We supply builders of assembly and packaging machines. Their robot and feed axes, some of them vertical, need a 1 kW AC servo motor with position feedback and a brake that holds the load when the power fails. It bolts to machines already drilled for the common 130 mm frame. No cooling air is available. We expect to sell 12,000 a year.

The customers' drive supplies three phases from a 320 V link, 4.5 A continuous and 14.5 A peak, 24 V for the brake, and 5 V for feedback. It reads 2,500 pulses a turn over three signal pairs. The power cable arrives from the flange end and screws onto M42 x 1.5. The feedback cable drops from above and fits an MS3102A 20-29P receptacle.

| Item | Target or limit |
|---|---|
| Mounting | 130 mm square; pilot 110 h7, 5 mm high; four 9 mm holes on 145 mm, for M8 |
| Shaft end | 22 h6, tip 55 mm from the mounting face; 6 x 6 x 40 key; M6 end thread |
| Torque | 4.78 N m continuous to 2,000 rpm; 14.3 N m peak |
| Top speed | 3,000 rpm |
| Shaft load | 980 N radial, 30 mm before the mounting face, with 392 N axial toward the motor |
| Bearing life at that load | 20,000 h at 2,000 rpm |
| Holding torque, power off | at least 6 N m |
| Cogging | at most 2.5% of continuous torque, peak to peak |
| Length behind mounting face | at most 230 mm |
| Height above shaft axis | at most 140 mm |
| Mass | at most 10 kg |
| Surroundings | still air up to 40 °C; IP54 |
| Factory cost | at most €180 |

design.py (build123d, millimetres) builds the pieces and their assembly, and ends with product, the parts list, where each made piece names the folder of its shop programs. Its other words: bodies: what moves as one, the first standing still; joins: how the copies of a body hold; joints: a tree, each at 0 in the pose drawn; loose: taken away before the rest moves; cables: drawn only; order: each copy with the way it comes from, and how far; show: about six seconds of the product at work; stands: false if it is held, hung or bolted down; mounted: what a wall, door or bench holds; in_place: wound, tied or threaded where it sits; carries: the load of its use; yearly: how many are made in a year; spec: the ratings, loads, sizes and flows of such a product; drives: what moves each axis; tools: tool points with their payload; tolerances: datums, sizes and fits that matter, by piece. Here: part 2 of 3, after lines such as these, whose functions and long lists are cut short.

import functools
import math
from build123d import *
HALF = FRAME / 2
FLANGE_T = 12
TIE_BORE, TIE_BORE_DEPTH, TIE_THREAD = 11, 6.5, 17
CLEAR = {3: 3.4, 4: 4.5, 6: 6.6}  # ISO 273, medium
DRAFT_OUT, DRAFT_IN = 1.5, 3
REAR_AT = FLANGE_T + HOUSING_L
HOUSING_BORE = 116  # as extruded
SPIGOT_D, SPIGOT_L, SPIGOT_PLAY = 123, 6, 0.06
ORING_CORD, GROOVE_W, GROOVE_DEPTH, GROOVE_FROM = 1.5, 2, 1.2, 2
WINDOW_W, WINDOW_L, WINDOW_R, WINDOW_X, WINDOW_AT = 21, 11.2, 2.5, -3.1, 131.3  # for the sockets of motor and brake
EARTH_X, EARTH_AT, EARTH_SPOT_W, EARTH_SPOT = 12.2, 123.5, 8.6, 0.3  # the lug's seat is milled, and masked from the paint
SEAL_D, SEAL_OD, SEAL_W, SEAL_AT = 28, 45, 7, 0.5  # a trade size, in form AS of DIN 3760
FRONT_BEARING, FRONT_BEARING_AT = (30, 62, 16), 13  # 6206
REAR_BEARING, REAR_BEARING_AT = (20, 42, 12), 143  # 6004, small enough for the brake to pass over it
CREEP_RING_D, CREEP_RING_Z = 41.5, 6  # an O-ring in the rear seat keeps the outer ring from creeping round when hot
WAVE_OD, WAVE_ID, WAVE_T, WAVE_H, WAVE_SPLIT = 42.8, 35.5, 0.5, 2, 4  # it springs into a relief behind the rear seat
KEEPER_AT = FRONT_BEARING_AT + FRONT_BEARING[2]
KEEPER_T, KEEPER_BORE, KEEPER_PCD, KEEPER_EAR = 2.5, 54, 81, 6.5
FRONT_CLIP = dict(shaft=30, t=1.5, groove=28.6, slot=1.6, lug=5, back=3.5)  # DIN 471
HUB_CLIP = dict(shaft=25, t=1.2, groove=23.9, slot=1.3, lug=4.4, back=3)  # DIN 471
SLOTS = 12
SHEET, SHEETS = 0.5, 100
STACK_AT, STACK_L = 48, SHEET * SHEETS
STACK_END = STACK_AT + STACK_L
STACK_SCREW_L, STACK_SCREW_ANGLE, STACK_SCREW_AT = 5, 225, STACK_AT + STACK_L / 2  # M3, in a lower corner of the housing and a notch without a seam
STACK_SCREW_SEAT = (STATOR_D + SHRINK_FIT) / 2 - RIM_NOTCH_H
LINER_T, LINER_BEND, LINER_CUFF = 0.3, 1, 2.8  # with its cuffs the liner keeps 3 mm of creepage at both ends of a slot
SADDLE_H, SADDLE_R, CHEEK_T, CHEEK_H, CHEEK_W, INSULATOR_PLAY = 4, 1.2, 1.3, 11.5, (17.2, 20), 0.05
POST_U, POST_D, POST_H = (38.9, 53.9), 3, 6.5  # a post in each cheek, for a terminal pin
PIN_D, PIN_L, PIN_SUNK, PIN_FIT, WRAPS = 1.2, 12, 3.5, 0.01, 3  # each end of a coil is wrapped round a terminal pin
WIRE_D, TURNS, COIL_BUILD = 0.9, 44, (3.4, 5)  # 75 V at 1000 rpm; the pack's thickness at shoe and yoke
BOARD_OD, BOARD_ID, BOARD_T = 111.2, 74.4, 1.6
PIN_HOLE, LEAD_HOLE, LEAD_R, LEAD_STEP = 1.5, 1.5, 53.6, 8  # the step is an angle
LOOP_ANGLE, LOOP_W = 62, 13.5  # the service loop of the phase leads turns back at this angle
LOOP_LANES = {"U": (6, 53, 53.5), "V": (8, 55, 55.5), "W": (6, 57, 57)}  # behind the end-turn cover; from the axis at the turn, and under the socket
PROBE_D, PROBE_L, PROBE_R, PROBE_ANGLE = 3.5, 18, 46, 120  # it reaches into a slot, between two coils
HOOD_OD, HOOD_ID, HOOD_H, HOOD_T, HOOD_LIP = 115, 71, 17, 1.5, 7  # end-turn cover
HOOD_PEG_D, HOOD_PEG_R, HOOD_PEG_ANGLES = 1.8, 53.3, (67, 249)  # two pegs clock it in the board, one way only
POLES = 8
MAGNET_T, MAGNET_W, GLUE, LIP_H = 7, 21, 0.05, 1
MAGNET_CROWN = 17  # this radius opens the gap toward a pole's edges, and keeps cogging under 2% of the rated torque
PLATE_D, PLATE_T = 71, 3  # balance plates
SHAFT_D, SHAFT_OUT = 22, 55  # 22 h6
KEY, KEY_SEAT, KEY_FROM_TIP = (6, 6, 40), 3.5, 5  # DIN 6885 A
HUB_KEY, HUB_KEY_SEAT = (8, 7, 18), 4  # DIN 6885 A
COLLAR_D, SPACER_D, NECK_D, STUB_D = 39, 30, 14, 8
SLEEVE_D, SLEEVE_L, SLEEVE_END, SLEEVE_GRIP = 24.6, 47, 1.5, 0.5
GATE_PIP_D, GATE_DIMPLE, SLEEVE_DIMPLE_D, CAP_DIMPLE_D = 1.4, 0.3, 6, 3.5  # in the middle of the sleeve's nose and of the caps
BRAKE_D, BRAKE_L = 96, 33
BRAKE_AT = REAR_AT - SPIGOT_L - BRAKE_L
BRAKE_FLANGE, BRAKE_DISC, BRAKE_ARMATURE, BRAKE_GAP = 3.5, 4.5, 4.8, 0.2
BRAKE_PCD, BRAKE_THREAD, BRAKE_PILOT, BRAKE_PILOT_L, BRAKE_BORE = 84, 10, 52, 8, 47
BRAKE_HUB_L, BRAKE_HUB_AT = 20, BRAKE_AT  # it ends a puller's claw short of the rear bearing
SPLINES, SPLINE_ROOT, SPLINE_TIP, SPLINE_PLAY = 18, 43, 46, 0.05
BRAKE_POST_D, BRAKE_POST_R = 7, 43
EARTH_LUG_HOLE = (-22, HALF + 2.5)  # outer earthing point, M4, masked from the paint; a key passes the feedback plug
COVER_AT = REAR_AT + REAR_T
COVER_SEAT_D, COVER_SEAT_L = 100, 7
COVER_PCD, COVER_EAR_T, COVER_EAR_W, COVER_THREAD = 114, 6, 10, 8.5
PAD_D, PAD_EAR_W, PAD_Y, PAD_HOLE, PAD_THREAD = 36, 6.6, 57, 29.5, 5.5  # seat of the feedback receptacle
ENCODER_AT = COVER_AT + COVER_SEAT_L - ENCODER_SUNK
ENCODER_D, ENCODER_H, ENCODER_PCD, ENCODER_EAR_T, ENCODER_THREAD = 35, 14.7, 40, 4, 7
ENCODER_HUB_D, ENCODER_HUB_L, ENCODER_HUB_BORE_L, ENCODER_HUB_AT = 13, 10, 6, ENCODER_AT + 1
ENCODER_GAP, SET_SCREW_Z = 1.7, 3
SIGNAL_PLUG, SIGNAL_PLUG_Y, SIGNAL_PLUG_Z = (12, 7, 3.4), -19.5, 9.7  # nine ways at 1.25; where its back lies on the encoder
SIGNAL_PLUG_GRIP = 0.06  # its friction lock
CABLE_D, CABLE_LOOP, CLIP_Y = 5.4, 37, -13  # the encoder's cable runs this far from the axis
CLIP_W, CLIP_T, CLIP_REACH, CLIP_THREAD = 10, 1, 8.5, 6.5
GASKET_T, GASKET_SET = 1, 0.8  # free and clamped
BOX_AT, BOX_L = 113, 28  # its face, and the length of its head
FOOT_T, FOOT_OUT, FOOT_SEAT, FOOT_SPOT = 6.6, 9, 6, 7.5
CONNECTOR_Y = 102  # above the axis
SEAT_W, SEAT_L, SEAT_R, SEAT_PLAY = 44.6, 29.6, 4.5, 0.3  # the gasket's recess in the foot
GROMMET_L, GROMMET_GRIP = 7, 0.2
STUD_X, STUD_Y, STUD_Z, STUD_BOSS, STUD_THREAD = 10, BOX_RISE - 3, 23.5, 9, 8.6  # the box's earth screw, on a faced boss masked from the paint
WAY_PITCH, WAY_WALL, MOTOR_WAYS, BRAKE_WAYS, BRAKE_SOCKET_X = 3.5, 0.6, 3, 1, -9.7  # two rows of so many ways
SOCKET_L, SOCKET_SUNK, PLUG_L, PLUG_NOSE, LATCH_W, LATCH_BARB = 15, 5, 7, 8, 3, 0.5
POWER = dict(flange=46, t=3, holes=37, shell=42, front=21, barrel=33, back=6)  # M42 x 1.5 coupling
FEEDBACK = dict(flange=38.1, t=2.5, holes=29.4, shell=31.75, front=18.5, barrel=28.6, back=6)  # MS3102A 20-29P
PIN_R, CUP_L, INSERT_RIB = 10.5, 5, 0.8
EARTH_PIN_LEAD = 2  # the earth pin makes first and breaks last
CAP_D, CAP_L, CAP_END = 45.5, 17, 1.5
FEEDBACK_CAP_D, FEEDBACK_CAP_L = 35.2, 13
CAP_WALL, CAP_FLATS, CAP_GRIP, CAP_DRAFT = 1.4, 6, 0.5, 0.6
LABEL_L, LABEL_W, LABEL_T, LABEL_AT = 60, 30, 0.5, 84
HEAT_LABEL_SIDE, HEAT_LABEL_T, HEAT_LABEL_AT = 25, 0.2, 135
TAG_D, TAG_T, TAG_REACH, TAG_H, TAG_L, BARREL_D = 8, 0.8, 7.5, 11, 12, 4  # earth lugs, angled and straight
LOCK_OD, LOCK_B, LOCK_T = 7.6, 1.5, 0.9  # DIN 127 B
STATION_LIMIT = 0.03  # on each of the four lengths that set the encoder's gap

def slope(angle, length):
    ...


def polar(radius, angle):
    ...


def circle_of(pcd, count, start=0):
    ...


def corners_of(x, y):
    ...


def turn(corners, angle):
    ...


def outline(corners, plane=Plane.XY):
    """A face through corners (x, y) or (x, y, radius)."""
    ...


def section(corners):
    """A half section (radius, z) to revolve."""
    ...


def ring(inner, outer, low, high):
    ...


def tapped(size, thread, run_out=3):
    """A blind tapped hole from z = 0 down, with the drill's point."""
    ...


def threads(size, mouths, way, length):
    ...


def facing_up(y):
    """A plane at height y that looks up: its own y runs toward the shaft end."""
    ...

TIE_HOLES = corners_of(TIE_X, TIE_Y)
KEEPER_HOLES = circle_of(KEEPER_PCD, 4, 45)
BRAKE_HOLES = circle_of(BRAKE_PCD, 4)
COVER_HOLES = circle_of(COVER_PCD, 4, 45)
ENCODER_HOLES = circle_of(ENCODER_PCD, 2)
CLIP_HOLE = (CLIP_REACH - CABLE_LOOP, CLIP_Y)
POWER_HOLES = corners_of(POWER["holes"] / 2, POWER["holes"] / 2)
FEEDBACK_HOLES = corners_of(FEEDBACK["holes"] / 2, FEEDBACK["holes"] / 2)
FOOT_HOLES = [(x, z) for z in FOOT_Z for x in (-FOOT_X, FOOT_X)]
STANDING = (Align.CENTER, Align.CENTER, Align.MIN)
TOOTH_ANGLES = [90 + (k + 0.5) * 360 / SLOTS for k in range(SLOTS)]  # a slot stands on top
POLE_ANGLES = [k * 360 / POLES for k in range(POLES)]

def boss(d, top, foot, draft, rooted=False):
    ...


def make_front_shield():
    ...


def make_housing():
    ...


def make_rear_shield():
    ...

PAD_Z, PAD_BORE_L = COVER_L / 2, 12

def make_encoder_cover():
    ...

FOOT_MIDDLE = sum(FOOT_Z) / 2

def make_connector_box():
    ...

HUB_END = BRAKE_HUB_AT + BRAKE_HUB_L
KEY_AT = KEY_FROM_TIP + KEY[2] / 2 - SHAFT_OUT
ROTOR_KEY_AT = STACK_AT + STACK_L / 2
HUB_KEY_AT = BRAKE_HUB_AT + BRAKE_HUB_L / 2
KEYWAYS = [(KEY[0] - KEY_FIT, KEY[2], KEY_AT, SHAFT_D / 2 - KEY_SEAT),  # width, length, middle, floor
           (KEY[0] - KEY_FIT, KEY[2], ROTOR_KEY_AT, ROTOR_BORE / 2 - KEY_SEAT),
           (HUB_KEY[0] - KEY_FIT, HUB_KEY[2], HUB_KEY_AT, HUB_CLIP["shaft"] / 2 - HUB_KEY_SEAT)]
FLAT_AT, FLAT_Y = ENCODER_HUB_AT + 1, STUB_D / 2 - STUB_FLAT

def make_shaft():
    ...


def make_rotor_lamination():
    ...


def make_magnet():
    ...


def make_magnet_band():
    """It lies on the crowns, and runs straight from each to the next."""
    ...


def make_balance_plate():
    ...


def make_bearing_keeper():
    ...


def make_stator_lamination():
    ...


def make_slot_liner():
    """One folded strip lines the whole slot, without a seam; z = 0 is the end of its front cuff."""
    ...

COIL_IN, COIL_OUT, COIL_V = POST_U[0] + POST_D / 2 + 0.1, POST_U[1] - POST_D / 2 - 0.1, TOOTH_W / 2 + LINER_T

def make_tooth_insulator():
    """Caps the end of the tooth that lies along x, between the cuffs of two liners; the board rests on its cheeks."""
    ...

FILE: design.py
def make_terminal_pin():
    with BuildPart() as pin:
        Cylinder(PIN_D / 2, PIN_L, align=STANDING)
        chamfer(pin.edges().filter_by(GeomType.CIRCLE), PIN_D / 3)
    return pin.part


def make_coil():
    """The wound pack on the tooth that lies along x, with its ends wrapped round the two pins; z = 0 is the stack's front."""
    thin, thick = COIL_BUILD
    inward = Plane(origin=(COIL_OUT, 0, STACK_L / 2), x_dir=(0, 1, 0), z_dir=(-1, 0, 0))
    with BuildPart() as coil:
        with BuildSketch(inward):
            RectangleRounded(2 * (COIL_V + thick), STACK_L + 2 * (SADDLE_H + thick), SADDLE_R + thick)
        extrude(amount=COIL_OUT - COIL_IN, taper=math.degrees(math.atan2(thick - thin, COIL_OUT - COIL_IN)))
        chamfer([e for e in coil.edges() if min(abs(e.center().X - u) for u in (COIL_IN, COIL_OUT)) < 0.01], 0.4)
        with BuildSketch(inward):
            RectangleRounded(2 * COIL_V, STACK_L + 2 * SADDLE_H, SADDLE_R)
        extrude(amount=COIL_OUT - COIL_IN, mode=Mode.SUBTRACT)
        with BuildSketch(Plane.XY.offset(STACK_L + POST_H)):
            for u, toward in zip(POST_U, (1, -1)):
                with Locations((u + toward * POST_D / 2, 0)):
                    Rectangle(POST_D / 2, WIRE_D)
                with Locations((u, 0)):
                    Circle(PIN_D / 2 + WIRE_D)
                    Circle(PIN_D / 2 + 0.02, mode=Mode.SUBTRACT)
        extrude(amount=WRAPS * WIRE_D)
    return coil.part


COIL_PINS = [[polar(u, angle) for u in POST_U] for angle in TOOTH_ANGLES]  # start and end of each coil
LEAD_PADS = [polar(LEAD_R, 90 + k * LEAD_STEP) for k in (1, 0, -1)]  # U, V, W
HOOD_PEGS = [polar(HOOD_PEG_R, angle) for angle in HOOD_PEG_ANGLES]
HOOD_PEG_HOLE = HOOD_PEG_D + 0.3
PROBE_PLACE = polar(PROBE_R, PROBE_ANGLE)
PROBE_HOLE = PROBE_D + 0.1
PROBE_TOP = CHEEK_H + BOARD_T + 1


def make_connection_board():
    with BuildPart() as board:
        revolve(ring(BOARD_ID / 2, BOARD_OD / 2, 0, BOARD_T), Axis.Z)
        with Locations(*[pin for pair in COIL_PINS for pin in pair]):
            Hole(PIN_HOLE / 2)
        with Locations(*LEAD_PADS):
            Hole(LEAD_HOLE / 2)
        with Locations(*HOOD_PEGS):
            Hole(HOOD_PEG_HOLE / 2)
        with Locations(PROBE_PLACE):
            Hole(PROBE_HOLE / 2)
    return board.part


def make_thermistor():
    with BuildPart() as probe:
        revolve(section([(0, 0), (PROBE_D / 2, 0), (PROBE_D / 2, -PROBE_L, 1.1), (0, -PROBE_L)]), Axis.Z)
    return probe.part


def make_end_turn_cover():
    outer, inner, lean = HOOD_OD / 2, HOOD_ID / 2, slope(1, HOOD_H)
    with BuildPart() as hood:
        revolve(section([(outer, 0), (outer - lean, HOOD_H, 2), (inner + 0.15, HOOD_H, 2), (inner, HOOD_H - HOOD_LIP), (inner + HOOD_T - 0.1, HOOD_H - HOOD_LIP),
                         (inner + HOOD_T + 0.05, HOOD_H - HOOD_T, 0.8), (outer - HOOD_T - lean, HOOD_H - HOOD_T, 0.8), (outer - HOOD_T, 0)]), Axis.Z)
        with Locations(*HOOD_PEGS):
            add(boss(HOOD_PEG_D, CHEEK_H + 0.1, HOOD_H - HOOD_T, DRAFT_IN))
        with Locations(*LEAD_PADS):
            add(boss(2.4, HOOD_H - HOOD_T - 1, HOOD_H, DRAFT_IN), mode=Mode.SUBTRACT)
        with Locations(polar(PROBE_R + 1, PROBE_ANGLE)):
            add(boss(PROBE_D + 3, HOOD_H - HOOD_T, HOOD_H, DRAFT_IN), mode=Mode.SUBTRACT)
    return hood.part


# ================================================================ gaskets, protectors and plate
def gasket_outline(width, length, radius):
    return [(x, y, radius) for x, y in corners_of(width / 2, length / 2)]


GASKETS = {  # outline, opening, screw holes and their size
    "power": (gasket_outline(POWER["flange"] + 1, POWER["flange"] + 1, 5), POWER["barrel"] + 2, POWER_HOLES, 3.2),
    "feedback": (gasket_outline(FEEDBACK["flange"] + 1, FEEDBACK["flange"] + 1, 4.8), PAD_HOLE, FEEDBACK_HOLES, 3.2)}


def gasket(kind):
    edge, opening, holes, size = GASKETS[kind]
    with BuildPart() as sheet:
        extrude(outline(edge), GASKET_T)
        Hole(opening / 2)
        with Locations(*holes):
            Hole(size / 2)
    return sheet.part


SOCKETS = [(0, MOTOR_WAYS), (BRAKE_SOCKET_X, BRAKE_WAYS)]


def socket_size(ways):
    return ways * WAY_PITCH + 2 * WAY_WALL, 2 * WAY_PITCH + 2 * WAY_WALL


def make_box_gasket():
    """With a grommet that fills the window and grips both sockets, and an opening for the earth lug. The origin lies under the box's face."""
    window, play = BOX_AT - WINDOW_AT, 2 * SEAT_PLAY
    with BuildPart() as seal:
        with BuildSketch():
            with Locations((0, -FOOT_MIDDLE)):
                RectangleRounded(SEAT_W - play, SEAT_L - play, SEAT_R)
            with Locations((EARTH_X, BOX_AT - EARTH_AT - TAG_REACH / 2)):
                SlotCenterToCenter(TAG_REACH, EARTH_SPOT_W, rotation=90, mode=Mode.SUBTRACT)
        extrude(amount=GASKET_T)
        with BuildSketch():
            with Locations((WINDOW_X, window)):
                RectangleRounded(WINDOW_W, WINDOW_L, WINDOW_R)
        extrude(amount=-GROMMET_L)
        with BuildSketch(Plane.XY.offset(GASKET_T)):
            for x, ways in SOCKETS:
                with Locations((x, window)):
                    RectangleRounded(*[size - GROMMET_GRIP for size in socket_size(ways)], WAY_WALL)
        extrude(amount=-GASKET_T - GROMMET_L, mode=Mode.SUBTRACT)
        fillet(seal.edges().group_by(Axis.Z)[0], 0.4)
    return seal.part


def make_power_gasket():
    return gasket("power")


def make_feedback_gasket():
    return gasket("feedback")


def dimple(d, face):
    """The hollow round a gate's pip."""
    return section([(GATE_PIP_D / 2, face), (GATE_PIP_D / 2 + 0.1, face - GATE_DIMPLE), (d / 2 - 0.6, face - GATE_DIMPLE), (d / 2, face)])


def cap_bore(d, length, shell):
    """Round, with flats that grip the receptacle's thread."""
    depth, mouth = length - CAP_END, d / 2 - CAP_WALL
    lean = slope(CAP_DRAFT, depth)
    with BuildPart() as bore:
        with BuildSketch():
            RegularPolygon((shell - CAP_GRIP) / 2 + lean, CAP_FLATS, major_radius=False)
        extrude(amount=depth, taper=CAP_DRAFT)
        fillet(bore.edges().group_by(Axis.Z)[-1], 0.8)
        revolve(section([(0, 0), (mouth, 0), (mouth - lean, depth, 0.7), (0, depth)]), Axis.Z, mode=Mode.INTERSECT)
    return bore.part


def push_on_cap(d, length, shell):
    with BuildPart() as cap:
        revolve(section([(d / 2, 0), (d / 2 - slope(CAP_DRAFT, length), length, 1.5), (0, length), (0, 0)]), Axis.Z)
        add(cap_bore(d, length, shell), mode=Mode.SUBTRACT)
        revolve(dimple(CAP_DIMPLE_D, length), Axis.Z, mode=Mode.SUBTRACT)
    return cap.part


def make_dust_cap():
    return push_on_cap(CAP_D, CAP_L, POWER["shell"])


def make_feedback_cap():
    return push_on_cap(FEEDBACK_CAP_D, FEEDBACK_CAP_L, FEEDBACK["shell"])


SLEEVE_SLOT_W, SLEEVE_SLOT_L = KEY[0] + 0.2, SLEEVE_L - KEY_FROM_TIP + 0.1


def sleeve_slot():
    with BuildPart() as slot:
        with BuildSketch(facing_up(SHAFT_D / 4)):
            SlotOverall(2 * SLEEVE_SLOT_L, SLEEVE_SLOT_W, rotation=90)
        extrude(amount=SHAFT_D / 2)
    return slot.part


def make_shaft_sleeve():
    bore = (SHAFT_D - SLEEVE_GRIP) / 2
    with BuildPart() as sleeve:
        revolve(section([(SLEEVE_D / 2, 0), (SLEEVE_D / 2, SLEEVE_L + SLEEVE_END, 3), (0, SLEEVE_L + SLEEVE_END), (0, SLEEVE_L), (bore, SLEEVE_L, 1.5), (bore, 0.6), (bore + 0.4, 0)]), Axis.Z)
        add(sleeve_slot(), mode=Mode.SUBTRACT)
        revolve(dimple(SLEEVE_DIMPLE_D, SLEEVE_L + SLEEVE_END), Axis.Z, mode=Mode.SUBTRACT)
    return sleeve.part


def make_rating_plate():
    with BuildPart() as plate:
        extrude(outline(gasket_outline(LABEL_L, LABEL_W, 2)), LABEL_T)
    return plate.part


# ================================================================ bought parts
HEADS = {3: (5.5, 2.5), 4: (7, 3), 6: (10, 5)}  # ISO 4762: head, socket


def cap_screw(size, length):
    (head, socket), tip = HEADS[size], min(0.12 * size, 0.6)
    with BuildPart() as screw:
        revolve(section([(0, size), (head / 2 - size / 12, size), (head / 2, 0.9 * size), (head / 2, 0), (size / 2, 0), (size / 2, tip - length), (size / 2 - tip, -length), (0, -length)]), Axis.Z)
        with BuildSketch(Plane.XY.offset(size)):
            RegularPolygon(socket / 2, 6, major_radius=False)
        extrude(amount=-0.55 * size, mode=Mode.SUBTRACT)
    return screw.part


def make_set_screw(length=3):
    with BuildPart() as screw:
        revolve(section([(0, 0), (1.5, 0), (1.5, 0.36 - length), (1.14, -length), (0, -length)]), Axis.Z)
        with BuildSketch():
            RegularPolygon(0.75, 6, major_radius=False)
        extrude(amount=-1.2, mode=Mode.SUBTRACT)
    return screw.part


def ball_track(bore, outside, width, play=0):
    with BuildPart() as track:
        with Locations((0, 0, width / 2)):
            Torus((bore + outside) / 4, 0.145 * (outside - bore) + play)
    return track.part


def inner_ring(bore, outside, width):
    land = (bore + 0.32 * (outside - bore)) / 2
    with BuildPart() as race:
        revolve(section([(bore / 2, 0, 1), (land, 0), (land, width), (bore / 2, width, 1)]), Axis.Z)
        add(ball_track(bore, outside, width, 0.03), mode=Mode.SUBTRACT)
    return race.part


def outer_ring(bore, outside, width):
    """With both seals, and with balls and cage as one ring."""
    land, rim = (bore + 0.32 * (outside - bore)) / 2 + 0.05, outside / 2 - 0.13 * (outside - bore)
    with BuildPart() as race:
        revolve(section([(land, 0.3), (rim, 0.3), (rim, 0), (outside / 2, 0, 1), (outside / 2, width, 1), (rim, width), (rim, width - 0.3), (land, width - 0.3)]), Axis.Z)
        add(ball_track(bore, outside, width))
    return race.part


def make_shaft_seal():
    r, h, w = SEAL_D / 2, (SEAL_OD - SEAL_D) / 2, SEAL_W
    case = [(0.5, 0), (0.53, 0.07), (0.77, 0.07), (0.8, 0), (0.93, 0), (1, 0.1), (1, 0.9), (0.93, 1), (0.76, 1), (0.72, 0.95), (0.72, 0.28)]
    lips = [(0.3, 0.28), (0.25, 0.42), (0.3, 0.56), (0.4, 0.6), (0.4, 0.72), (0.3, 0.76), (0.36, 0.8), (0.36, 0.88), (0.3, 0.95), (0.23, 0.95), (0, 0.72), (0.205, 0.28), (0.21, 0.18), (0, 0.1), (0, 0.04), (0.22, 0)]
    with BuildPart() as seal:
        revolve(section([(r + a * h, b * w) for a, b in case] + [(r + a * w, b * w) for a, b in lips]), Axis.Z)
    return seal.part


def o_ring(bore):
    with BuildPart() as cord:
        Torus((bore + ORING_CORD) / 2, ORING_CORD / 2)
    return cord.part


def make_wave_washer():
    wave = (WAVE_H - WAVE_T) / 2
    edges = [Edge.make_spline([(*polar(d / 2, a), wave + wave * math.cos(math.radians(3 * a))) for a in range(0, 360, 10)], periodic=True) for d in (WAVE_ID, WAVE_OD)]
    with BuildPart() as washer:
        extrude(Face.make_surface_from_curves(*edges), amount=WAVE_T, dir=(0, 0, 1))
        with Locations(Pos(*polar(WAVE_OD / 2, 90)) * Rot(0, 0, 90)):
            Box(WAVE_OD / 2, WAVE_SPLIT, 4 * WAVE_H, mode=Mode.SUBTRACT)
    return washer.part


def circlip(t, groove, lug, back, **_):
    inner, gap, wide, hole = groove / 2, 4.2, 4, 2
    across = (gap + wide) / 2
    with BuildPart() as clip:
        with BuildSketch() as flat:
            with Locations((0, 0.2 * back)):
                Circle(inner + 0.8 * back)
            with Locations((-across, -0.6 * inner), (across, -0.6 * inner)):
                Rectangle(wide, inner + lug, align=(Align.CENTER, Align.MAX))
            Circle(inner + lug, mode=Mode.INTERSECT)
            Circle(inner, mode=Mode.SUBTRACT)
            Rectangle(gap, inner + 2 * lug, align=(Align.CENTER, Align.MAX), mode=Mode.SUBTRACT)
            fillet(flat.vertices(), 0.15 * back)
            down = math.sqrt((inner + lug - hole) ** 2 - across**2)
            with Locations((-across, -down), (across, -down)):
                Circle(hole / 2, mode=Mode.SUBTRACT)
        extrude(amount=t)
    return clip.part


def parallel_key(width, height, length):
    with BuildPart() as key:
        with BuildSketch():
            SlotOverall(length, width)
        extrude(amount=height)
        chamfer(key.faces().sort_by(Axis.Z)[0].edges() + key.faces().sort_by(Axis.Z)[-1].edges(), 0.3)
    return key.part


BRAKE_COIL_Z = BRAKE_FLANGE + BRAKE_DISC + BRAKE_ARMATURE + BRAKE_GAP
BRAKE_POSTS = circle_of(2 * BRAKE_POST_R, 3, 30)


def make_brake_body():
    outer, pilot_floor = BRAKE_D / 2, BRAKE_L - BRAKE_PILOT_L
    with BuildPart() as body:
        revolve(ring(BRAKE_BORE / 2, outer, 0, BRAKE_FLANGE), Axis.Z)
        revolve(section([(BRAKE_BORE / 2, BRAKE_COIL_Z), (outer, BRAKE_COIL_Z), (outer, BRAKE_L - 1), (outer - 1, BRAKE_L), (BRAKE_PILOT / 2 + 0.6, BRAKE_L),
                         (BRAKE_PILOT / 2, BRAKE_L - 0.6), (BRAKE_PILOT / 2, pilot_floor), (BRAKE_BORE / 2, pilot_floor)]), Axis.Z)
        with Locations(*[(x, y, BRAKE_COIL_Z / 2) for x, y in BRAKE_POSTS]):
            Cylinder(BRAKE_POST_D / 2, BRAKE_COIL_Z)
        with Locations(*[(x, y, BRAKE_L) for x, y in BRAKE_HOLES]):
            add(tapped(4, BRAKE_THREAD), mode=Mode.SUBTRACT)
    return body.part


def make_brake_armature():
    with BuildPart() as plate:
        revolve(ring(BRAKE_BORE / 2, BRAKE_D / 2 - 0.5, BRAKE_FLANGE + BRAKE_DISC, BRAKE_COIL_Z - BRAKE_GAP), Axis.Z)
        with Locations(*BRAKE_POSTS):
            Hole(BRAKE_POST_D / 2 + 0.05)
    return plate.part


def spline_outline(play):
    tooth = [(SPLINE_ROOT / 2 + play, -2.2 - play), (SPLINE_TIP / 2 + play, -1.3 - play), (SPLINE_TIP / 2 + play, 1.3 + play), (SPLINE_ROOT / 2 + play, 2.2 + play)]
    return [corner for k in range(SPLINES) for corner in turn(tooth, 90 + k * 360 / SPLINES)]


def make_brake_rotor():
    """The lined disc, which the springs hold in the middle of the brake while this slides over the hub."""
    with BuildPart() as disc:
        revolve(ring(SPLINE_ROOT / 2 - 1, BRAKE_POST_R - BRAKE_POST_D / 2 - 1, BRAKE_FLANGE, BRAKE_FLANGE + BRAKE_DISC), Axis.Z)
        extrude(outline(spline_outline(SPLINE_PLAY)), BRAKE_L, mode=Mode.SUBTRACT)
    return disc.part


def make_brake_hub():
    bore, root, tip = HUB_CLIP["shaft"] / 2, SPLINE_ROOT / 2, SPLINE_TIP / 2
    with BuildPart() as hub:
        extrude(outline(spline_outline(0)), BRAKE_HUB_L)
        revolve(section([(bore + 0.5, 0), (tip + 1, 0), (tip + 1, BRAKE_HUB_L - 3), (root - 0.5, BRAKE_HUB_L), (bore, BRAKE_HUB_L), (bore, 0.5)]), Axis.Z, mode=Mode.INTERSECT)
        Box(HUB_KEY[0] + 0.02, bore + 3.3, BRAKE_HUB_L, align=(Align.CENTER, Align.MIN, Align.MIN), mode=Mode.SUBTRACT)
    return hub.part


def signal_plug(grip):
    """It goes in along y; a rib keys it."""
    width, length, height = SIGNAL_PLUG
    with BuildPart() as plug:
        Box(width - grip, length, height, align=(Align.CENTER, Align.MIN, Align.CENTER))
        with Locations((width / 4, 0, height / 2)):
            Box(1.2, length, 1.2, align=(Align.CENTER, Align.MIN, Align.CENTER))
        chamfer(plug.faces().sort_by(Axis.Y)[-1].edges(), 0.3)
    return plug.part


def make_encoder_plug():
    return signal_plug(0)


def make_encoder():
    lid_screws = circle_of(ENCODER_D - 5, 4, 45)
    with BuildPart() as encoder:
        with BuildSketch():
            Circle(ENCODER_D / 2)
            with Locations(*ENCODER_HOLES):
                Circle(3.2, mode=Mode.SUBTRACT)
        extrude(amount=ENCODER_H)
        with BuildSketch():
            SlotCenterToCenter(ENCODER_PCD, 6.8)
        extrude(amount=ENCODER_EAR_T)
        with Locations(*ENCODER_HOLES):
            Hole(1.6)
        Cylinder(ENCODER_HUB_D / 2 + 1.5, ENCODER_HUB_AT - ENCODER_AT + ENCODER_HUB_L + ENCODER_GAP, align=STANDING, mode=Mode.SUBTRACT)
        with Locations(*[(x, y, ENCODER_H) for x, y in lid_screws]):
            Cylinder(1.9, 1.5, align=STANDING)
        with Locations((0, SIGNAL_PLUG_Y, SIGNAL_PLUG_Z)):
            add(signal_plug(SIGNAL_PLUG_GRIP), mode=Mode.SUBTRACT)  # its socket
    return encoder.part


SET_SCREW_ANGLES = (90, 0)  # the first bears on the stub's flat


def make_encoder_hub():
    with BuildPart() as hub:
        revolve(section([(STUB_D / 2 + 0.3, 0), (ENCODER_HUB_D / 2, 0), (ENCODER_HUB_D / 2, ENCODER_HUB_L), (0, ENCODER_HUB_L),
                         (0, ENCODER_HUB_BORE_L), (STUB_D / 2, ENCODER_HUB_BORE_L), (STUB_D / 2, 0.3)]), Axis.Z)
        with Locations(*[Pos(0, 0, SET_SCREW_Z) * Rot(0, 0, a) * Rot(0, 90, 0) for a in SET_SCREW_ANGLES]):
            Cylinder(1.5, ENCODER_HUB_D, align=STANDING, mode=Mode.SUBTRACT)
    return hub.part


POWER_PINS = dict(zip(("V", "W", "PTC 1", "PTC 2", "brake +", "brake -", "U"), [polar(PIN_R, -90 - k * 360 / 7) for k in range(7)]), PE=(0, 0))
FEEDBACK_PINS = [(0, 0)] + circle_of(9.4, 5, 90) + circle_of(18, 11, 90)


def receptacle_shell(flange, t, holes, shell, front, barrel, back):
    """The flange's back lies on z = 0, and the mouth looks along z."""
    bore = barrel / 2 - 1.2
    with BuildPart() as body:
        extrude(outline(gasket_outline(flange, flange, (flange - holes) / 2)), t)
        Hole(bore + 0.5)
        revolve(section([(bore, -back), (barrel / 2, -back), (barrel / 2, t), (shell / 2 - 1.2, t), (shell / 2 - 1.2, t + 2), (shell / 2, t + 3), (shell / 2, front - 0.8), (shell / 2 - 0.8, front),
                         (shell / 2 - 2.4, front), (shell / 2 - 2.8, front - 0.4), (shell / 2 - 2.8, t + 2), (bore, t + 2)]), Axis.Z)
        revolve(ring(bore, bore + INSERT_RIB, 0, t), Axis.Z, mode=Mode.SUBTRACT)
        with Locations((0, shell / 2 - 2.8, t + 2)):
            Box(2.4, 2.4, front - t - 3, align=STANDING)  # polarising key
        with Locations(*corners_of(holes / 2, holes / 2)):
            Hole(1.6)
    return body.part


def contact(pin_d, t, front, back):
    """A pin with the collar that holds it in the insert, and the cup for its wire."""
    r, wide = pin_d / 2, pin_d / 2 + 0.4
    with BuildPart() as pin:
        revolve(section([(0, front - 3), (r, front - 3, 0.9 * r), (r, t), (wide, t), (wide, 0), (r, 0), (r, -back), (wide, -back),
                         (wide, -back - CUP_L), (r, -back - CUP_L), (r, -back - 1), (0, -back - 1)]), Axis.Z)
    return pin.part


def receptacle_contacts(pins, pin_d, t, front, barrel, back, earthed=False, **_):
    """An earthed set has a longer middle pin, with a strap that bonds it to the shell."""
    with BuildPart() as contacts:
        for pin in pins:
            with Locations(pin):
                add(contact(pin_d, t, front + EARTH_PIN_LEAD * (earthed and pin == (0, 0)), back))
        if earthed:
            Box(pin_d, barrel / 2 - 1.2 + INSERT_RIB, 0.8, align=(Align.CENTER, Align.MIN, Align.MIN))
    return contacts.part


def receptacle_insert(pins, pin_d, t, front, barrel, back, earthed=False, **_):
    """An earthed one, for the mains potential, runs on over the cups and shrouds each."""
    r, end = barrel / 2 - 1.2, -back - (CUP_L + 1) * earthed
    with BuildPart() as insert:
        revolve(section([(0, end), (r, end), (r, 0), (r + INSERT_RIB, 0), (r + INSERT_RIB, t), (r, t), (r, t + 2), (0, t + 2)]), Axis.Z)
        add(receptacle_contacts(pins, pin_d, t, front, barrel, back, earthed), mode=Mode.SUBTRACT)
        with Locations(*[(x, y, -back) for x, y in pins]):
            Cylinder(pin_d / 2 + 0.4, 2 * CUP_L, align=(Align.CENTER, Align.CENTER, Align.MAX), mode=Mode.SUBTRACT)
    return insert.part


def way_places(ways):
    """Front row, then rear row."""
    return [((k - (ways - 1) / 2) * WAY_PITCH, row * WAY_PITCH / 2) for row in (1, -1) for k in range(ways)]


def nose_outline(ways, play=0):
    """Two cut corners key a plug to its socket."""
    x, y = ways * WAY_PITCH / 2 - 0.2 + play, WAY_PITCH - 0.2 + play
    return [(x, y), (-x, y), (-x, 1 - y), (1 - x, -y), (x - 1, -y), (x, 1 - y)]


def wire_socket(ways):
    """It stands on z = 0 with its mouth up and its catch toward +y; its collar bears on the gasket. The contacts are left undrawn."""
    width, depth = socket_size(ways)
    catch = SOCKET_L - 3
    with BuildPart() as socket:
        with BuildSketch():
            RectangleRounded(width, depth, WAY_WALL)
        extrude(amount=SOCKET_L)
        with Locations((0, 0, SOCKET_SUNK)):
            Box(width - 2 * WAY_WALL, depth + 2, 1.5, align=STANDING)
        extrude(outline([(depth / 2, catch), (depth / 2 + LATCH_BARB + 0.1, catch), (depth / 2, catch + 2)], Plane.YZ), LATCH_W / 2, both=True)
        extrude(outline(nose_outline(ways, 0.05), Plane.XY.offset(SOCKET_L - PLUG_NOSE)), PLUG_NOSE, mode=Mode.SUBTRACT)
        with Locations(*way_places(ways)):
            Cylinder(1.2, 2, align=STANDING, mode=Mode.SUBTRACT)
    return socket.part


def wire_plug(ways):
    """Its shoulder lies on z = 0, and its latch reaches down over the socket's catch. The contacts are left undrawn."""
    width, depth = socket_size(ways)
    side, arm = depth / 2, depth / 2 + LATCH_BARB + 0.2
    latch = [(side, PLUG_L), (arm + 0.8, PLUG_L), (arm + 0.8, -5), (arm, -5), (side + 0.1, -3.4), (side + 0.1, -3), (arm, -3), (arm, PLUG_L - 1.5), (side, PLUG_L - 1.5)]
    with BuildPart() as plug:
        with BuildSketch():
            RectangleRounded(width, depth, WAY_WALL)
        extrude(amount=PLUG_L)
        extrude(outline(nose_outline(ways)), 0.2 - PLUG_NOSE)
        chamfer(plug.edges().group_by(Axis.Z)[0], 0.4)
        extrude(outline(latch, Plane.YZ), LATCH_W / 2, both=True)
        with Locations(*[(x, y, PLUG_L) for x, y in way_places(ways)]):
            Hole(1.2, 2)
    return plug.part


def make_earth_lug():
    with BuildPart() as lug:
        with BuildSketch():
            Circle(TAG_D / 2)
            with Locations((-TAG_REACH / 2, 0)):
                Rectangle(TAG_REACH, 3.4)
            Circle(2.15, mode=Mode.SUBTRACT)
        extrude(amount=TAG_T)
        with Locations((-TAG_REACH, 0, 0)):
            Cylinder(BARREL_D / 2, TAG_H, align=STANDING)
        with Locations((-TAG_REACH, 0, TAG_H)):
            Hole(1.2, 5)
    return lug.part


def make_box_lug():
    """Its barrel lies along y."""
    with BuildPart() as lug:
        with BuildSketch():
            Circle(TAG_D / 2)
            Rectangle(BARREL_D - 0.6, TAG_L - 4, align=(Align.CENTER, Align.MIN))
            Circle(2.15, mode=Mode.SUBTRACT)
        extrude(amount=TAG_T)
        with Locations(facing_up(TAG_L).location * Pos(0, -BARREL_D / 2 - 0.1)):
            Cylinder(BARREL_D / 2, 6, align=(Align.CENTER, Align.CENTER, Align.MAX))
            Hole(1.2, 5)
    return lug.part


def make_earth_washer():
    with BuildPart() as washer:
        revolve(ring(LOCK_OD / 2 - LOCK_B, LOCK_OD / 2, 0, LOCK_T), Axis.Z)
        with Locations(Location((LOCK_OD / 2, 0, LOCK_T / 2), (30, 0, 0))):
            Box(LOCK_OD / 2, 0.3, 4 * LOCK_T, mode=Mode.SUBTRACT)
    return washer.part


def make_cable_clip():
    """The cable runs along y above the origin; the screw stands at +x."""
    r, t = CABLE_D / 2, CLIP_T
    with BuildPart() as clip:
        extrude(outline([(-r - t, 0.6), (-r, 0.6), (-r, 2 * r, r - 0.05), (r, 2 * r, r - 0.05), (r, 0, 2 * t), (CLIP_REACH + CLIP_W / 2, 0), (CLIP_REACH + CLIP_W / 2, t),
                         (r + t, t, t), (r + t, 2 * r + t, r + t - 0.05), (-r - t, 2 * r + t, r + t - 0.05)], Plane.XZ), CLIP_W / 2, both=True)
        with Locations((CLIP_REACH, 0)):
            Hole(CLEAR[4] / 2)
    return clip.part


def make_heat_label():
    """The symbol is printed on it, and left undrawn."""
    with BuildPart() as label:
        extrude(outline([(*polar(HEAT_LABEL_SIDE / math.sqrt(3), angle), 1.5) for angle in (90, 210, 330)]), HEAT_LABEL_T)
    return label.part


# ================================================================ assembly
MOTOR = Plane(origin=(0, 0, HALF), x_dir=(-1, 0, 0), z_dir=(0, 1, 0)).location
FORWARD = Rot(0, 180, 0)
UPWARD = facing_up(0).location


def at(station, x=0, y=0, angle=0):
    return MOTOR * Pos(x, y, station) * Rot(0, 0, angle)


def point(x, y, station):
    return [-x, station, HALF + y]


POWER_AT = BOX_AT - GASKET_SET
POWER_PLACE = at(POWER_AT, 0, CONNECTOR_Y) * FORWARD
FEEDBACK_PLACE = at(COVER_AT + PAD_Z, 0, PAD_Y + GASKET_SET) * UPWARD
SQUEEZE = (GASKET_T - GASKET_SET) / 2
GROOVE_MIDDLE = GROOVE_FROM + GROOVE_W / 2
CLIP_AT = COVER_AT + COVER_SEAT_L
SOCKET_Y = HALF - SQUEEZE + GASKET_T - SOCKET_SUNK
LUG_SEAT_Y = HALF - EARTH_SPOT
STUD_PLACE = at(BOX_AT + STUD_Z, STUD_X, HALF + STUD_Y) * FORWARD
LOCK_PLACES = [at(EARTH_AT, EARTH_X, LUG_SEAT_Y + TAG_T) * UPWARD, STUD_PLACE * Pos(0, 0, 2 * TAG_T), at(COVER_AT, *EARTH_LUG_HOLE)]  # housing, box, outside

if __name__ == "__main__":
    stator_lamination, rotor_lamination = make_stator_lamination(), make_rotor_lamination()
    insulator, coil, magnet, balance_plate = make_tooth_insulator(), make_coil(), make_magnet(), make_balance_plate()

    liner, terminal_pin, box_lug, earth_washer = make_slot_liner(), make_terminal_pin(), make_box_lug(), make_earth_washer()
    shield_ring, set_screw = o_ring(SPIGOT_D - 2 * ORING_CORD), make_set_screw()
    m6x20, m4x20, m4x12, m4x10, m3x10, m3x8 = (cap_screw(*size) for size in ((6, 20), (4, 20), (4, 12), (4, 10), (3, 10), (3, 8)))
    assembly = Compound(children=[
        at(FLANGE_T) * make_housing(),  # Housing
        at(0) * make_front_shield(),  # Front shield
        at(REAR_AT) * make_rear_shield(),  # Rear shield
        at(COVER_AT) * make_encoder_cover(),  # Encoder cover
        at(BOX_AT, 0, HALF) * make_connector_box(),  # Connector box
        at(0) * make_shaft(),  # Shaft
        *[at(STACK_AT + k * SHEET) * stator_lamination for k in range(SHEETS)],  # Stator lamination
        *[at(STACK_AT - LINER_CUFF, angle=a) * liner for a in TOOTH_ANGLES],  # Slot liner
        *[at(STACK_AT, angle=a) * Rot(180, 0, 0) * insulator for a in TOOTH_ANGLES],  # Tooth insulator
        *[at(STACK_END, angle=a) * insulator for a in TOOTH_ANGLES],  # Tooth insulator
        *[at(STACK_END + POST_H - PIN_SUNK, x, y) * terminal_pin for pair in COIL_PINS for x, y in pair],  # Terminal pin
        *[at(STACK_AT, angle=a) * coil for a in TOOTH_ANGLES],  # Coil
        at(STACK_END + CHEEK_H) * make_connection_board(),  # Connection board
        at(STACK_END + PROBE_TOP, *PROBE_PLACE) * make_thermistor(),  # Thermistor
        at(STACK_END) * make_end_turn_cover(),  # End-turn cover
        at(STACK_SCREW_AT, angle=STACK_SCREW_ANGLE) * Rot(0, 90, 0) * Pos(0, 0, STACK_SCREW_SEAT + STACK_SCREW_L) * make_set_screw(STACK_SCREW_L),  # Stack screw
        *[at(STACK_AT + k * SHEET) * rotor_lamination for k in range(SHEETS)],  # Rotor lamination
        at(ROTOR_KEY_AT, 0, KEYWAYS[1][-1]) * UPWARD * Rot(0, 0, 90) * parallel_key(*KEY),  # Rotor key
        *[at(STACK_AT, angle=a) * magnet for a in POLE_ANGLES],  # Magnet
        at(STACK_AT) * make_magnet_band(),  # Magnet band
        *[at(station) * FORWARD * balance_plate for station in (STACK_AT, STACK_END + PLATE_T)],  # Balance plate
        at(FRONT_BEARING_AT) * inner_ring(*FRONT_BEARING),  # Front bearing inner ring
        at(FRONT_BEARING_AT) * outer_ring(*FRONT_BEARING),  # Front bearing outer ring
        at(FRONT_BEARING_AT - FRONT_CLIP["t"]) * circlip(**FRONT_CLIP),  # Bearing circlip
        at(KEEPER_AT) * make_bearing_keeper(),  # Bearing keeper
        *[at(KEEPER_AT + KEEPER_T, x, y) * m4x10 for x, y in KEEPER_HOLES],  # Keeper screw
        at(SEAL_AT) * make_shaft_seal(),  # Shaft seal
        *[at(station) * shield_ring for station in (FLANGE_T + GROOVE_MIDDLE, REAR_AT - GROOVE_MIDDLE)],  # Shield O-ring
        *[at(TIE_BORE_DEPTH, x, y) * FORWARD * m6x20 for x, y in TIE_HOLES],  # Shield screw
        *[at(COVER_AT, x, y) * m6x20 for x, y in TIE_HOLES],  # Shield screw
        at(HUB_KEY_AT, 0, KEYWAYS[2][-1]) * UPWARD * Rot(0, 0, 90) * parallel_key(*HUB_KEY),  # Brake key
        at(BRAKE_AT) * make_brake_body(),  # Brake body
        at(BRAKE_AT) * make_brake_armature(),  # Brake armature
        at(BRAKE_AT) * make_brake_rotor(),  # Brake rotor
        at(BRAKE_HUB_AT) * make_brake_hub(),  # Brake hub
        at(HUB_END) * circlip(**HUB_CLIP),  # Brake circlip
        *[at(COVER_AT, x, y) * m4x20 for x, y in BRAKE_HOLES],  # Brake screw
        at(REAR_BEARING_AT) * inner_ring(*REAR_BEARING),  # Rear bearing inner ring
        at(REAR_BEARING_AT) * outer_ring(*REAR_BEARING),  # Rear bearing outer ring
        at(REAR_BEARING_AT + REAR_BEARING[2]) * make_wave_washer(),  # Wave washer
        at(REAR_BEARING_AT + CREEP_RING_Z) * o_ring(CREEP_RING_D),  # Bearing O-ring
        at(ENCODER_HUB_AT) * make_encoder_hub(),  # Encoder hub
        *[at(ENCODER_HUB_AT + SET_SCREW_Z, angle=a) * Rot(0, 90, 0) * Pos(0, 0, seat + 3) * set_screw for a, seat in zip(SET_SCREW_ANGLES, (FLAT_Y, STUB_D / 2))],  # Hub set screw
        at(ENCODER_AT) * make_encoder(),  # Encoder
        *[at(ENCODER_AT + ENCODER_EAR_T, x, y) * m3x10 for x, y in ENCODER_HOLES],  # Encoder screw
        at(ENCODER_AT + SIGNAL_PLUG_Z, 0, SIGNAL_PLUG_Y) * make_encoder_plug(),  # Encoder plug
        at(CLIP_AT, -CABLE_LOOP, CLIP_Y) * make_cable_clip(),  # Cable clip
        at(CLIP_AT + CLIP_T, *CLIP_HOLE) * cap_screw(4, 6),  # Clip screw
        at(COVER_AT + GROOVE_MIDDLE) * o_ring(COVER_SEAT_D - 2 * ORING_CORD),  # Cover O-ring
        *[at(COVER_AT + COVER_EAR_T, x, y) * m4x12 for x, y in COVER_HOLES],  # Cover screw
        FEEDBACK_PLACE * Pos(0, 0, SQUEEZE - GASKET_T) * make_feedback_gasket(),  # Feedback gasket
        FEEDBACK_PLACE * receptacle_shell(**FEEDBACK),  # Feedback receptacle shell
        FEEDBACK_PLACE * receptacle_insert(FEEDBACK_PINS, 1.6, **FEEDBACK),  # Feedback receptacle insert
        FEEDBACK_PLACE * receptacle_contacts(FEEDBACK_PINS, 1.6, **FEEDBACK),  # Feedback receptacle contacts
        *[FEEDBACK_PLACE * Pos(x, y, FEEDBACK["t"]) * m3x8 for x, y in FEEDBACK_HOLES],  # Feedback screw
        FEEDBACK_PLACE * Pos(0, 0, FEEDBACK["front"] + CAP_END - FEEDBACK_CAP_L) * make_feedback_cap(),  # Feedback cap
        at(EARTH_AT, EARTH_X, LUG_SEAT_Y) * UPWARD * Rot(0, 0, 90) * make_earth_lug(),  # Earth lug
        *[STUD_PLACE * Pos(0, 0, k * TAG_T) * Rot(0, 0, 180 * k) * box_lug for k in range(2)],  # Box lug
        *[place * earth_washer for place in LOCK_PLACES],  # Earth washer
        LOCK_PLACES[0] * Pos(0, 0, LOCK_T) * cap_screw(4, 8),  # Earth screw
        LOCK_PLACES[1] * Pos(0, 0, LOCK_T) * m4x10,  # Box earth screw
        LOCK_PLACES[2] * Pos(0, 0, LOCK_T) * cap_screw(4, 6),  # Outer earth screw
        at(BOX_AT, 0, HALF - SQUEEZE) * UPWARD * make_box_gasket(),  # Box gasket
        at(WINDOW_AT, 0, SOCKET_Y) * UPWARD * wire_socket(MOTOR_WAYS),  # Motor socket
        at(WINDOW_AT, 0, SOCKET_Y + SOCKET_L) * UPWARD * wire_plug(MOTOR_WAYS),  # Motor plug
        at(WINDOW_AT, BRAKE_SOCKET_X, SOCKET_Y) * UPWARD * wire_socket(BRAKE_WAYS),  # Brake socket
        at(WINDOW_AT, BRAKE_SOCKET_X, SOCKET_Y + SOCKET_L) * UPWARD * wire_plug(BRAKE_WAYS),  # Brake plug
        *[at(BOX_AT + z, x, HALF + FOOT_SEAT) * UPWARD * m4x12 for x, z in FOOT_HOLES],  # Box screw
        POWER_PLACE * Pos(0, 0, SQUEEZE - GASKET_T) * make_power_gasket(),  # Power gasket
        POWER_PLACE * receptacle_shell(**POWER),  # Power receptacle shell
        POWER_PLACE * receptacle_insert(POWER_PINS.values(), 2.4, **POWER, earthed=True),  # Power receptacle insert
        POWER_PLACE * receptacle_contacts(POWER_PINS.values(), 2.4, **POWER, earthed=True),  # Power receptacle contacts
        *[POWER_PLACE * Pos(x, y, POWER["t"]) * m3x10 for x, y in POWER_HOLES],  # Power screw
        POWER_PLACE * Pos(0, 0, POWER["front"] + CAP_END - CAP_L) * make_dust_cap(),  # Dust cap
        at(KEY_AT, 0, KEYWAYS[0][-1]) * UPWARD * Rot(0, 0, 90) * parallel_key(*KEY),  # Shaft key
        at(SLEEVE_L - SHAFT_OUT) * FORWARD * make_shaft_sleeve(),  # Shaft sleeve
        at(LABEL_AT, -HALF) * Rot(0, -90, 0) * make_rating_plate(),  # Rating plate
        at(HEAT_LABEL_AT, -HALF) * Rot(0, -90, 0) * make_heat_label(),  # Heat label
    ])


# ================================================================ product
def copies(piece, last, first=1):
    return [f"{piece}-{n}" for n in range(first, last + 1)]


def lead(d, finish, *corners):
    """A wire through corners (x, y, station), each bent to a radius of 3.2 diameters."""
    places = [Vector(*point(*c)) for c in corners]
    ways = [(b - a).normalized() for a, b in zip(places, places[1:])]
    stops = [(places[0], ways[0])]
    for corner, before, after in zip(places[1:], ways, ways[1:]):
        leg = slope(before.get_angle(after) / 2, 3.2 * d)
        stops += [(corner - before * leg, before), (corner + after * leg, after)]
    stops.append((places[-1], ways[-1]))
    return {"d": d, "finish": finish, "through": [["frame", [round(v, 2) for v in place], [round(v, 3) for v in way]] for place, way in stops]}


WAYS = {pin: (x + across, WINDOW_AT - ahead)  # where each lead passes its plug: across, and station
        for (x, ways), pins in zip(SOCKETS, (("U", "V", "W", "spare", "PTC 2", "PTC 1"), ("brake -", "brake +"))) for pin, (across, ahead) in zip(pins, way_places(ways))}
LEADS = {"U": (1.8, "red plastic"), "V": (1.8, "white plastic"), "W": (1.8, "black plastic"), "PE": (1.8, "#7fae2e plastic"),
         "brake +": (1.6, "brown plastic"), "brake -": (1.6, "blue plastic"), "PTC 1": (0.9, "yellow plastic"), "PTC 2": (0.9, "yellow plastic")}


def into_socket(pin, y):
    x, station = WAYS[pin]
    return (x, y, station), (x, SOCKET_Y + 1.5, station)


def into_cup(pin, station):
    across, up = POWER_PINS[pin]
    return (-across, CONNECTOR_Y + up, station), (-across, CONNECTOR_Y + up, POWER_AT + POWER["back"] + CUP_L - 0.5)


def phase_lead(pin, x, y):
    """Its loop between brake and housing lets the socket come out of the window, for the gasket to be pulled over it."""
    behind, lane, last = LOOP_LANES[pin]
    start = STACK_END + HOOD_H + behind
    loop = [(*polar(lane, LOOP_ANGLE), station) for station in (start, start + LOOP_W)]
    return lead(*LEADS[pin], (x, y, STACK_END + CHEEK_H + BOARD_T), (x, y, start), *loop, *into_socket(pin, last))


def brake_lead(pin):
    """It runs a quarter round the brake: so much lets its socket through the window before the rear shield closes."""
    lane, coil = (BRAKE_D + HOUSING_BORE) / 4, WAYS[pin][1] + 2
    return lead(*LEADS[pin], (*polar(BRAKE_D / 2, 205), coil), *[(*polar(lane, angle), coil) for angle in (195, 165, 135)], *into_socket(pin, lane))


def probe_lead(pin, side):
    lane, angle, ahead = BRAKE_D / 2 + 2.2, PROBE_ANGLE + side, BRAKE_AT + 0.8 * side
    return lead(*LEADS[pin], *[(*polar(PROBE_R, angle), STACK_END + PROBE_TOP + rise) for rise in (0, 1.5)], (*polar(lane + 2, angle), BRAKE_AT + 2 + side),
                (*polar(lane, 103), ahead + 5), (WAYS[pin][0], lane, ahead + 8), *into_socket(pin, lane))


def harness_lead(pin):
    """From its plug up the box, and forward into the receptacle; one lead passes in front of the earth screw."""
    (x, station), top = WAYS[pin], SOCKET_Y + SOCKET_L + PLUG_L
    way = {"V": [], "PTC 1": [(x, top + 5, station), (x + 1, CONNECTOR_Y - 2, station - 5.5)]}.get(pin, [(x, top + 1.5, station)])
    return lead(*LEADS[pin], (x, top - 1.5, station), *way, *into_cup(pin, way[-1][2] if way else station))


def earth_leads():
    """From the earth pin over to the box's screw, and from there down to the housing's."""
    stud, first, barrel = HALF + STUD_Y, BOX_AT + STUD_Z - BARREL_D / 2 - 0.1, EARTH_AT + TAG_REACH
    over = stud + TAG_L + 6
    return [lead(*LEADS["PE"], (STUD_X, stud + TAG_L - 2, first), (STUD_X, over, first), (-3, over, first), *into_cup("PE", first)),
            lead(*LEADS["PE"], (STUD_X, stud - TAG_L + 2, first - TAG_T), (STUD_X, stud - TAG_L - 2.5, first - TAG_T),
                 (EARTH_X, LUG_SEAT_Y + TAG_H + 2, barrel), (EARTH_X, LUG_SEAT_Y + TAG_H - 2, barrel))]


def step(what, way, travel):
    return {"put": what if isinstance(what, list) else [what], "from": way, "travel": travel}


def outward(angle):
    x, y = polar(1, angle)
    return [round(-x, 4), 0, round(y, 4)]


FRONT, BEHIND, ABOVE = [0, -1, 0], [0, 1, 0], [0, 0, 1]
BLACK = "#1b1b1d paint"
BRAKE = "spring-applied holding brake 8 N m, 24 V 18 W, for a splined hub, 96 x 33"
POWER_RECEPTACLE = "circular power receptacle, 7 crimp pins and a leading earth pin bonded to the shell, 500 V 25 A, 46 mm square flange, M42 x 1.5"
CONNECTOR = "keyed, latching crimp {}, {} ways at 3.5 mm, 600 V 15 A"
ENCODER = "magnetic kit encoder, 35 mm, 2500 pulses, wire-saving ABZ + UVW for 8 poles, zero set by command, 9-way socket, 5 V 0.1 W, rated to 120 C"
FEEDBACK_RECEPTACLE = "circular receptacle MS3102A 20-29P, 17 pins, 500 V 13 A"
STATOR_SHEETS, ROTOR_SHEETS = copies("Stator lamination", SHEETS), copies("Rotor lamination", SHEETS)
FRONT_RINGS, REAR_RINGS = ([f"{end} bearing {side} ring-1" for side in ("inner", "outer")] for end in ("Front", "Rear"))
POWER_PARTS, FEEDBACK_PARTS = ([f"{kind} receptacle {part}-1" for part in ("shell", "insert", "contacts")] for kind in ("Power", "Feedback"))
ENCODER_CABLE_AT, CLIP_CABLE_AT = ENCODER_AT + SIGNAL_PLUG_Z, CLIP_AT + CABLE_D / 2
INSULATORS, TERMINAL_PINS = copies("Tooth insulator", 2 * SLOTS), copies("Terminal pin", 2 * SLOTS)
PLUG_WAY = [[0, 0, 2 * PLUG_NOSE], [0, -35, 0]]  # in at the box's mouth, then down


def made(folder, material, finish, **more):
    return {"folder": folder, "material": material, "finish": finish, **more}


def bought(name, material, finish, grams, **more):
    return {"bought": name, "material": material, "finish": finish, "grams": grams, **more}


def screw(size, finish="blackened steel"):
    return {"bought": f"ISO4762 {size}", "finish": finish}


def diameter(radius, z, limits):
    return {"at": [radius, 0, z], "size": limits}


def shoulder(radius, z):
    return {"at": [0, radius, z], "place": STATION_LIMIT}


product = {
    "name": "AC servo motor, 130 mm flange, 1 kW, with brake",
    "yearly": 12000,
    "pieces": {
        "Housing": made("housing", "aluminium 6063-T6", BLACK),
        "Front shield": made("front_shield", "aluminium A380", "aluminium", inside="#3a3b3c paint"),  # only the recess between the ribs is painted
        "Rear shield": made("rear_shield", "aluminium A380", BLACK),
        "Encoder cover": made("encoder_cover", "aluminium A380", BLACK),
        "Connector box": made("connector_box", "aluminium A380", BLACK),
        "Shaft": made("shaft", "steel C45", "bright steel"),  # the seal's track is induction-hardened to 55 HRC and plunge-ground
        "Stator lamination": made("stator_lamination", "electrical steel M400-50A", "steel"),
        "Rotor lamination": made("rotor_lamination", "electrical steel M400-50A", "steel"),
        "Slot liner": made("slot_liner", "PET", "white plastic", flexible=True),
        "Tooth insulator": made("tooth_insulator", "PA6-GF30 V0", "#e3d9b0 plastic"),
        "End-turn cover": made("end_turn_cover", "PA6-GF30 V0", "#e3d9b0 plastic"),
        "Connection board": made("connection_board", "FR4", "green"),
        "Balance plate": made("balance_plate", "aluminium 5052-H32", "aluminium"),
        "Bearing keeper": made("bearing_keeper", "steel DC01", "zinc steel"),
        "Box gasket": made("box_gasket", "rubber NBR", "black rubber"),
        "Power gasket": made("power_gasket", "rubber NBR", "black rubber"),
        "Feedback gasket": made("feedback_gasket", "rubber NBR", "black rubber"),
        "Dust cap": made("dust_cap", "LDPE", "#cf1a1a plastic", flexible=True),
        "Feedback cap": made("feedback_cap", "LDPE", "#cf1a1a plastic", flexible=True),
        "Shaft sleeve": made("shaft_sleeve", "TPE", "black plastic"),
        "Rating plate": made("rating_plate", "aluminium 1050-H14", "aluminium"),
        "Heat label": bought(f"warning label ISO 7010 W017, hot surface, side {HEAT_LABEL_SIDE}, self-adhesive polyester rated to 150 C", "PET", "yellow plastic", 0.1),
        "Coil": bought(f"enamelled copper wire {WIRE_D} mm, class F, wound to {TURNS} turns", "copper", "copper", 38),
        "Terminal pin": bought(f"bobbin terminal pin {PIN_D} x {PIN_L}, foot knurled to {PIN_D + 0.15:g}, tinned phosphor bronze", "phosphor bronze", "tin", 0.1),  # the knurl cuts its own grip, and is left undrawn
        "Magnet": bought(f"NdFeB magnet N38SH, loaf {MAGNET_W} x {MAGNET_T} x {STACK_L:g}, crown R{MAGNET_CROWN}", "neodymium", "nickel", 46),
        "Magnet band": bought("resin-filled glass banding tape 0.3 mm", "glass fibre", "#d8cf9c plastic", 6),
        "Thermistor": bought("PTC winding thermistor 130 C, DIN 44081, resin-coated bead and stem", "epoxy", "white plastic", 0.3),
        "Front bearing inner ring": bought("deep groove ball bearing 6206-2RS C3, 30 x 62 x 16", "bearing steel 100Cr6", "bright steel", 60),
        "Front bearing outer ring": bought("deep groove ball bearing 6206-2RS C3, 30 x 62 x 16", "bearing steel 100Cr6", "bright steel", 140),
        "Rear bearing inner ring": bought("deep groove ball bearing 6004-2RS C3, 20 x 42 x 12", "bearing steel 100Cr6", "bright steel", 21),
        "Rear bearing outer ring": bought("deep groove ball bearing 6004-2RS C3, 20 x 42 x 12", "bearing steel 100Cr6", "bright steel", 48),
        "Bearing circlip": bought("shaft circlip DIN 471 30 x 1.5, groove 28.6 x 1.6", "spring steel", "blackened spring steel", 3.2),
        "Brake circlip": bought("shaft circlip DIN 471 25 x 1.2, groove 23.9 x 1.3", "spring steel", "blackened spring steel", 1.8),
        "Wave washer": bought("split wave spring washer for bearing 6004, 42.8 x 35.5 x 0.5, 3 waves, 4 high when free, 75 N at 2", "spring steel", "bright steel", 1.7, flexible=True),
        "Shaft seal": bought("rotary shaft seal 28 x 45 x 7, type AS, fkm", "rubber FKM", "#2e1b16 rubber", 14),
        "Shield O-ring": {"bought": f"ORING {SPIGOT_D - 2 * ORING_CORD:g}x{ORING_CORD}"},
        "Cover O-ring": {"bought": f"ORING {COVER_SEAT_D - 2 * ORING_CORD:g}x{ORING_CORD}"},
        "Bearing O-ring": {"bought": f"ORING {CREEP_RING_D}x{ORING_CORD}"},
        "Rotor key": bought("parallel key DIN6885 A 6 x 6 x 40, steel C45", "steel C45", "bright steel", 11),
        "Shaft key": bought("parallel key DIN6885 A 6 x 6 x 40, steel C45", "steel C45", "bright steel", 11),
        "Brake key": bought("parallel key DIN6885 A 8 x 7 x 18, steel C45", "steel C45", "bright steel", 7),
        "Brake body": bought(BRAKE, "mild steel S235", "zinc steel", 880, threads=threads(4, [(x, y, BRAKE_L) for x, y in BRAKE_HOLES], (0, 0, -1), BRAKE_THREAD)),
        "Brake armature": bought(BRAKE, "mild steel S235", "nitrided grey steel", 200),
        "Brake rotor": bought(BRAKE, "splined disc with linings", "black linings", 35),
        "Brake hub": bought("splined hub for the holding brake, 18 teeth, 46 x 20, bore 25 with keyway", "sintered steel", "grey steel", 140),
        "Encoder": bought(ENCODER, "PBT-GF30", "black plastic", 18),
        "Encoder plug": bought("keyed crimp plug with friction lock, 9 ways at 1.25 mm, 50 V 1 A", "PBT-GF30 V0", "white plastic", 0.3),
        "Motor socket": bought(CONNECTOR.format("socket", 2 * MOTOR_WAYS), "PBT-GF30 V0", "black plastic", 2),
        "Motor plug": bought(CONNECTOR.format("plug", 2 * MOTOR_WAYS), "PBT-GF30 V0", "black plastic", 2),
        "Brake socket": bought(CONNECTOR.format("socket", 2 * BRAKE_WAYS), "PBT-GF30 V0", "black plastic", 0.8),
        "Brake plug": bought(CONNECTOR.format("plug", 2 * BRAKE_WAYS), "PBT-GF30 V0", "black plastic", 0.8),
        "Encoder hub": bought("magnet hub for the 35 mm kit encoder, bore 8", "aluminium 6061-T6", "aluminium", 4,
                              threads=[t for a in SET_SCREW_ANGLES for t in threads(3, [(*polar(ENCODER_HUB_D / 2, a), SET_SCREW_Z)], (*polar(-1, a), 0), (ENCODER_HUB_D - STUB_D) / 2)]),
        "Power receptacle shell": bought(POWER_RECEPTACLE, "aluminium", "#8f8a7a nickel", 45),
        "Power receptacle insert": bought(POWER_RECEPTACLE, "PBT-GF30 V0", "black plastic", 12),
        "Power receptacle contacts": bought(POWER_RECEPTACLE, "brass", "gold", 9),
        "Feedback receptacle shell": bought(FEEDBACK_RECEPTACLE, "aluminium", "#8f8a7a nickel", 22),
        "Feedback receptacle insert": bought(FEEDBACK_RECEPTACLE, "PBT-GF30 V0", "black plastic", 6),
        "Feedback receptacle contacts": bought(FEEDBACK_RECEPTACLE, "brass", "gold", 8),
        "Earth lug": bought("crimp ring terminal M4, angled 90 degrees, 0.5-1.5 mm2", "copper, tinned", "tin", 1),
        "Box lug": bought("crimp ring terminal M4, straight, 0.5-1.5 mm2", "copper, tinned", "tin", 1),
        "Earth washer": bought("spring lock washer M4, DIN 127 B, 4.1 x 7.6 x 0.9", "zinc steel", "zinc steel", 0.2),
        "Cable clip": bought("one-hole cable clip for 5 to 5.5 mm, band 10 x 1, M4, zinc-plated steel", "steel DC01", "zinc steel", 1.8),
        # Every screw but the three earth screws is set with medium threadlocker, which is left undrawn
        "Shield screw": screw("M6x20"),
        "Keeper screw": screw("M4x10"),
        "Brake screw": screw("M4x20"),
        "Cover screw": screw("M4x12"),
        "Box screw": screw("M4x12"),
        "Earth screw": screw("M4x8", "zinc steel"),
        "Box earth screw": screw("M4x10", "zinc steel"),
        "Outer earth screw": screw("M4x6", "zinc steel"),
        "Clip screw": screw("M4x6", "zinc steel"),
        "Encoder screw": screw("M3x10", "zinc steel"),
        "Power screw": screw("M3x10", "nickel"),
        "Feedback screw": screw("M3x8", "nickel"),
        "Hub set screw": {"bought": "ISO4026 M3x3"},
        "Stack screw": {"bought": f"ISO4026 M3x{STACK_SCREW_L}"},
    },
    "bodies": {
        "frame": ["Housing-1"],
        "rotor": ["Shaft-1", *ROTOR_SHEETS, *copies("Magnet", POLES), "Magnet band-1", *copies("Balance plate", 2), FRONT_RINGS[0], REAR_RINGS[0], "Bearing circlip-1",
                  "Rotor key-1", "Brake key-1", "Brake hub-1", "Brake rotor-1", "Brake circlip-1", "Encoder hub-1", *copies("Hub set screw", 2), "Shaft key-1"],
        "sleeve": ["Shaft sleeve-1"],
        "cap": ["Dust cap-1"],
        "feedback cap": ["Feedback cap-1"],
    },
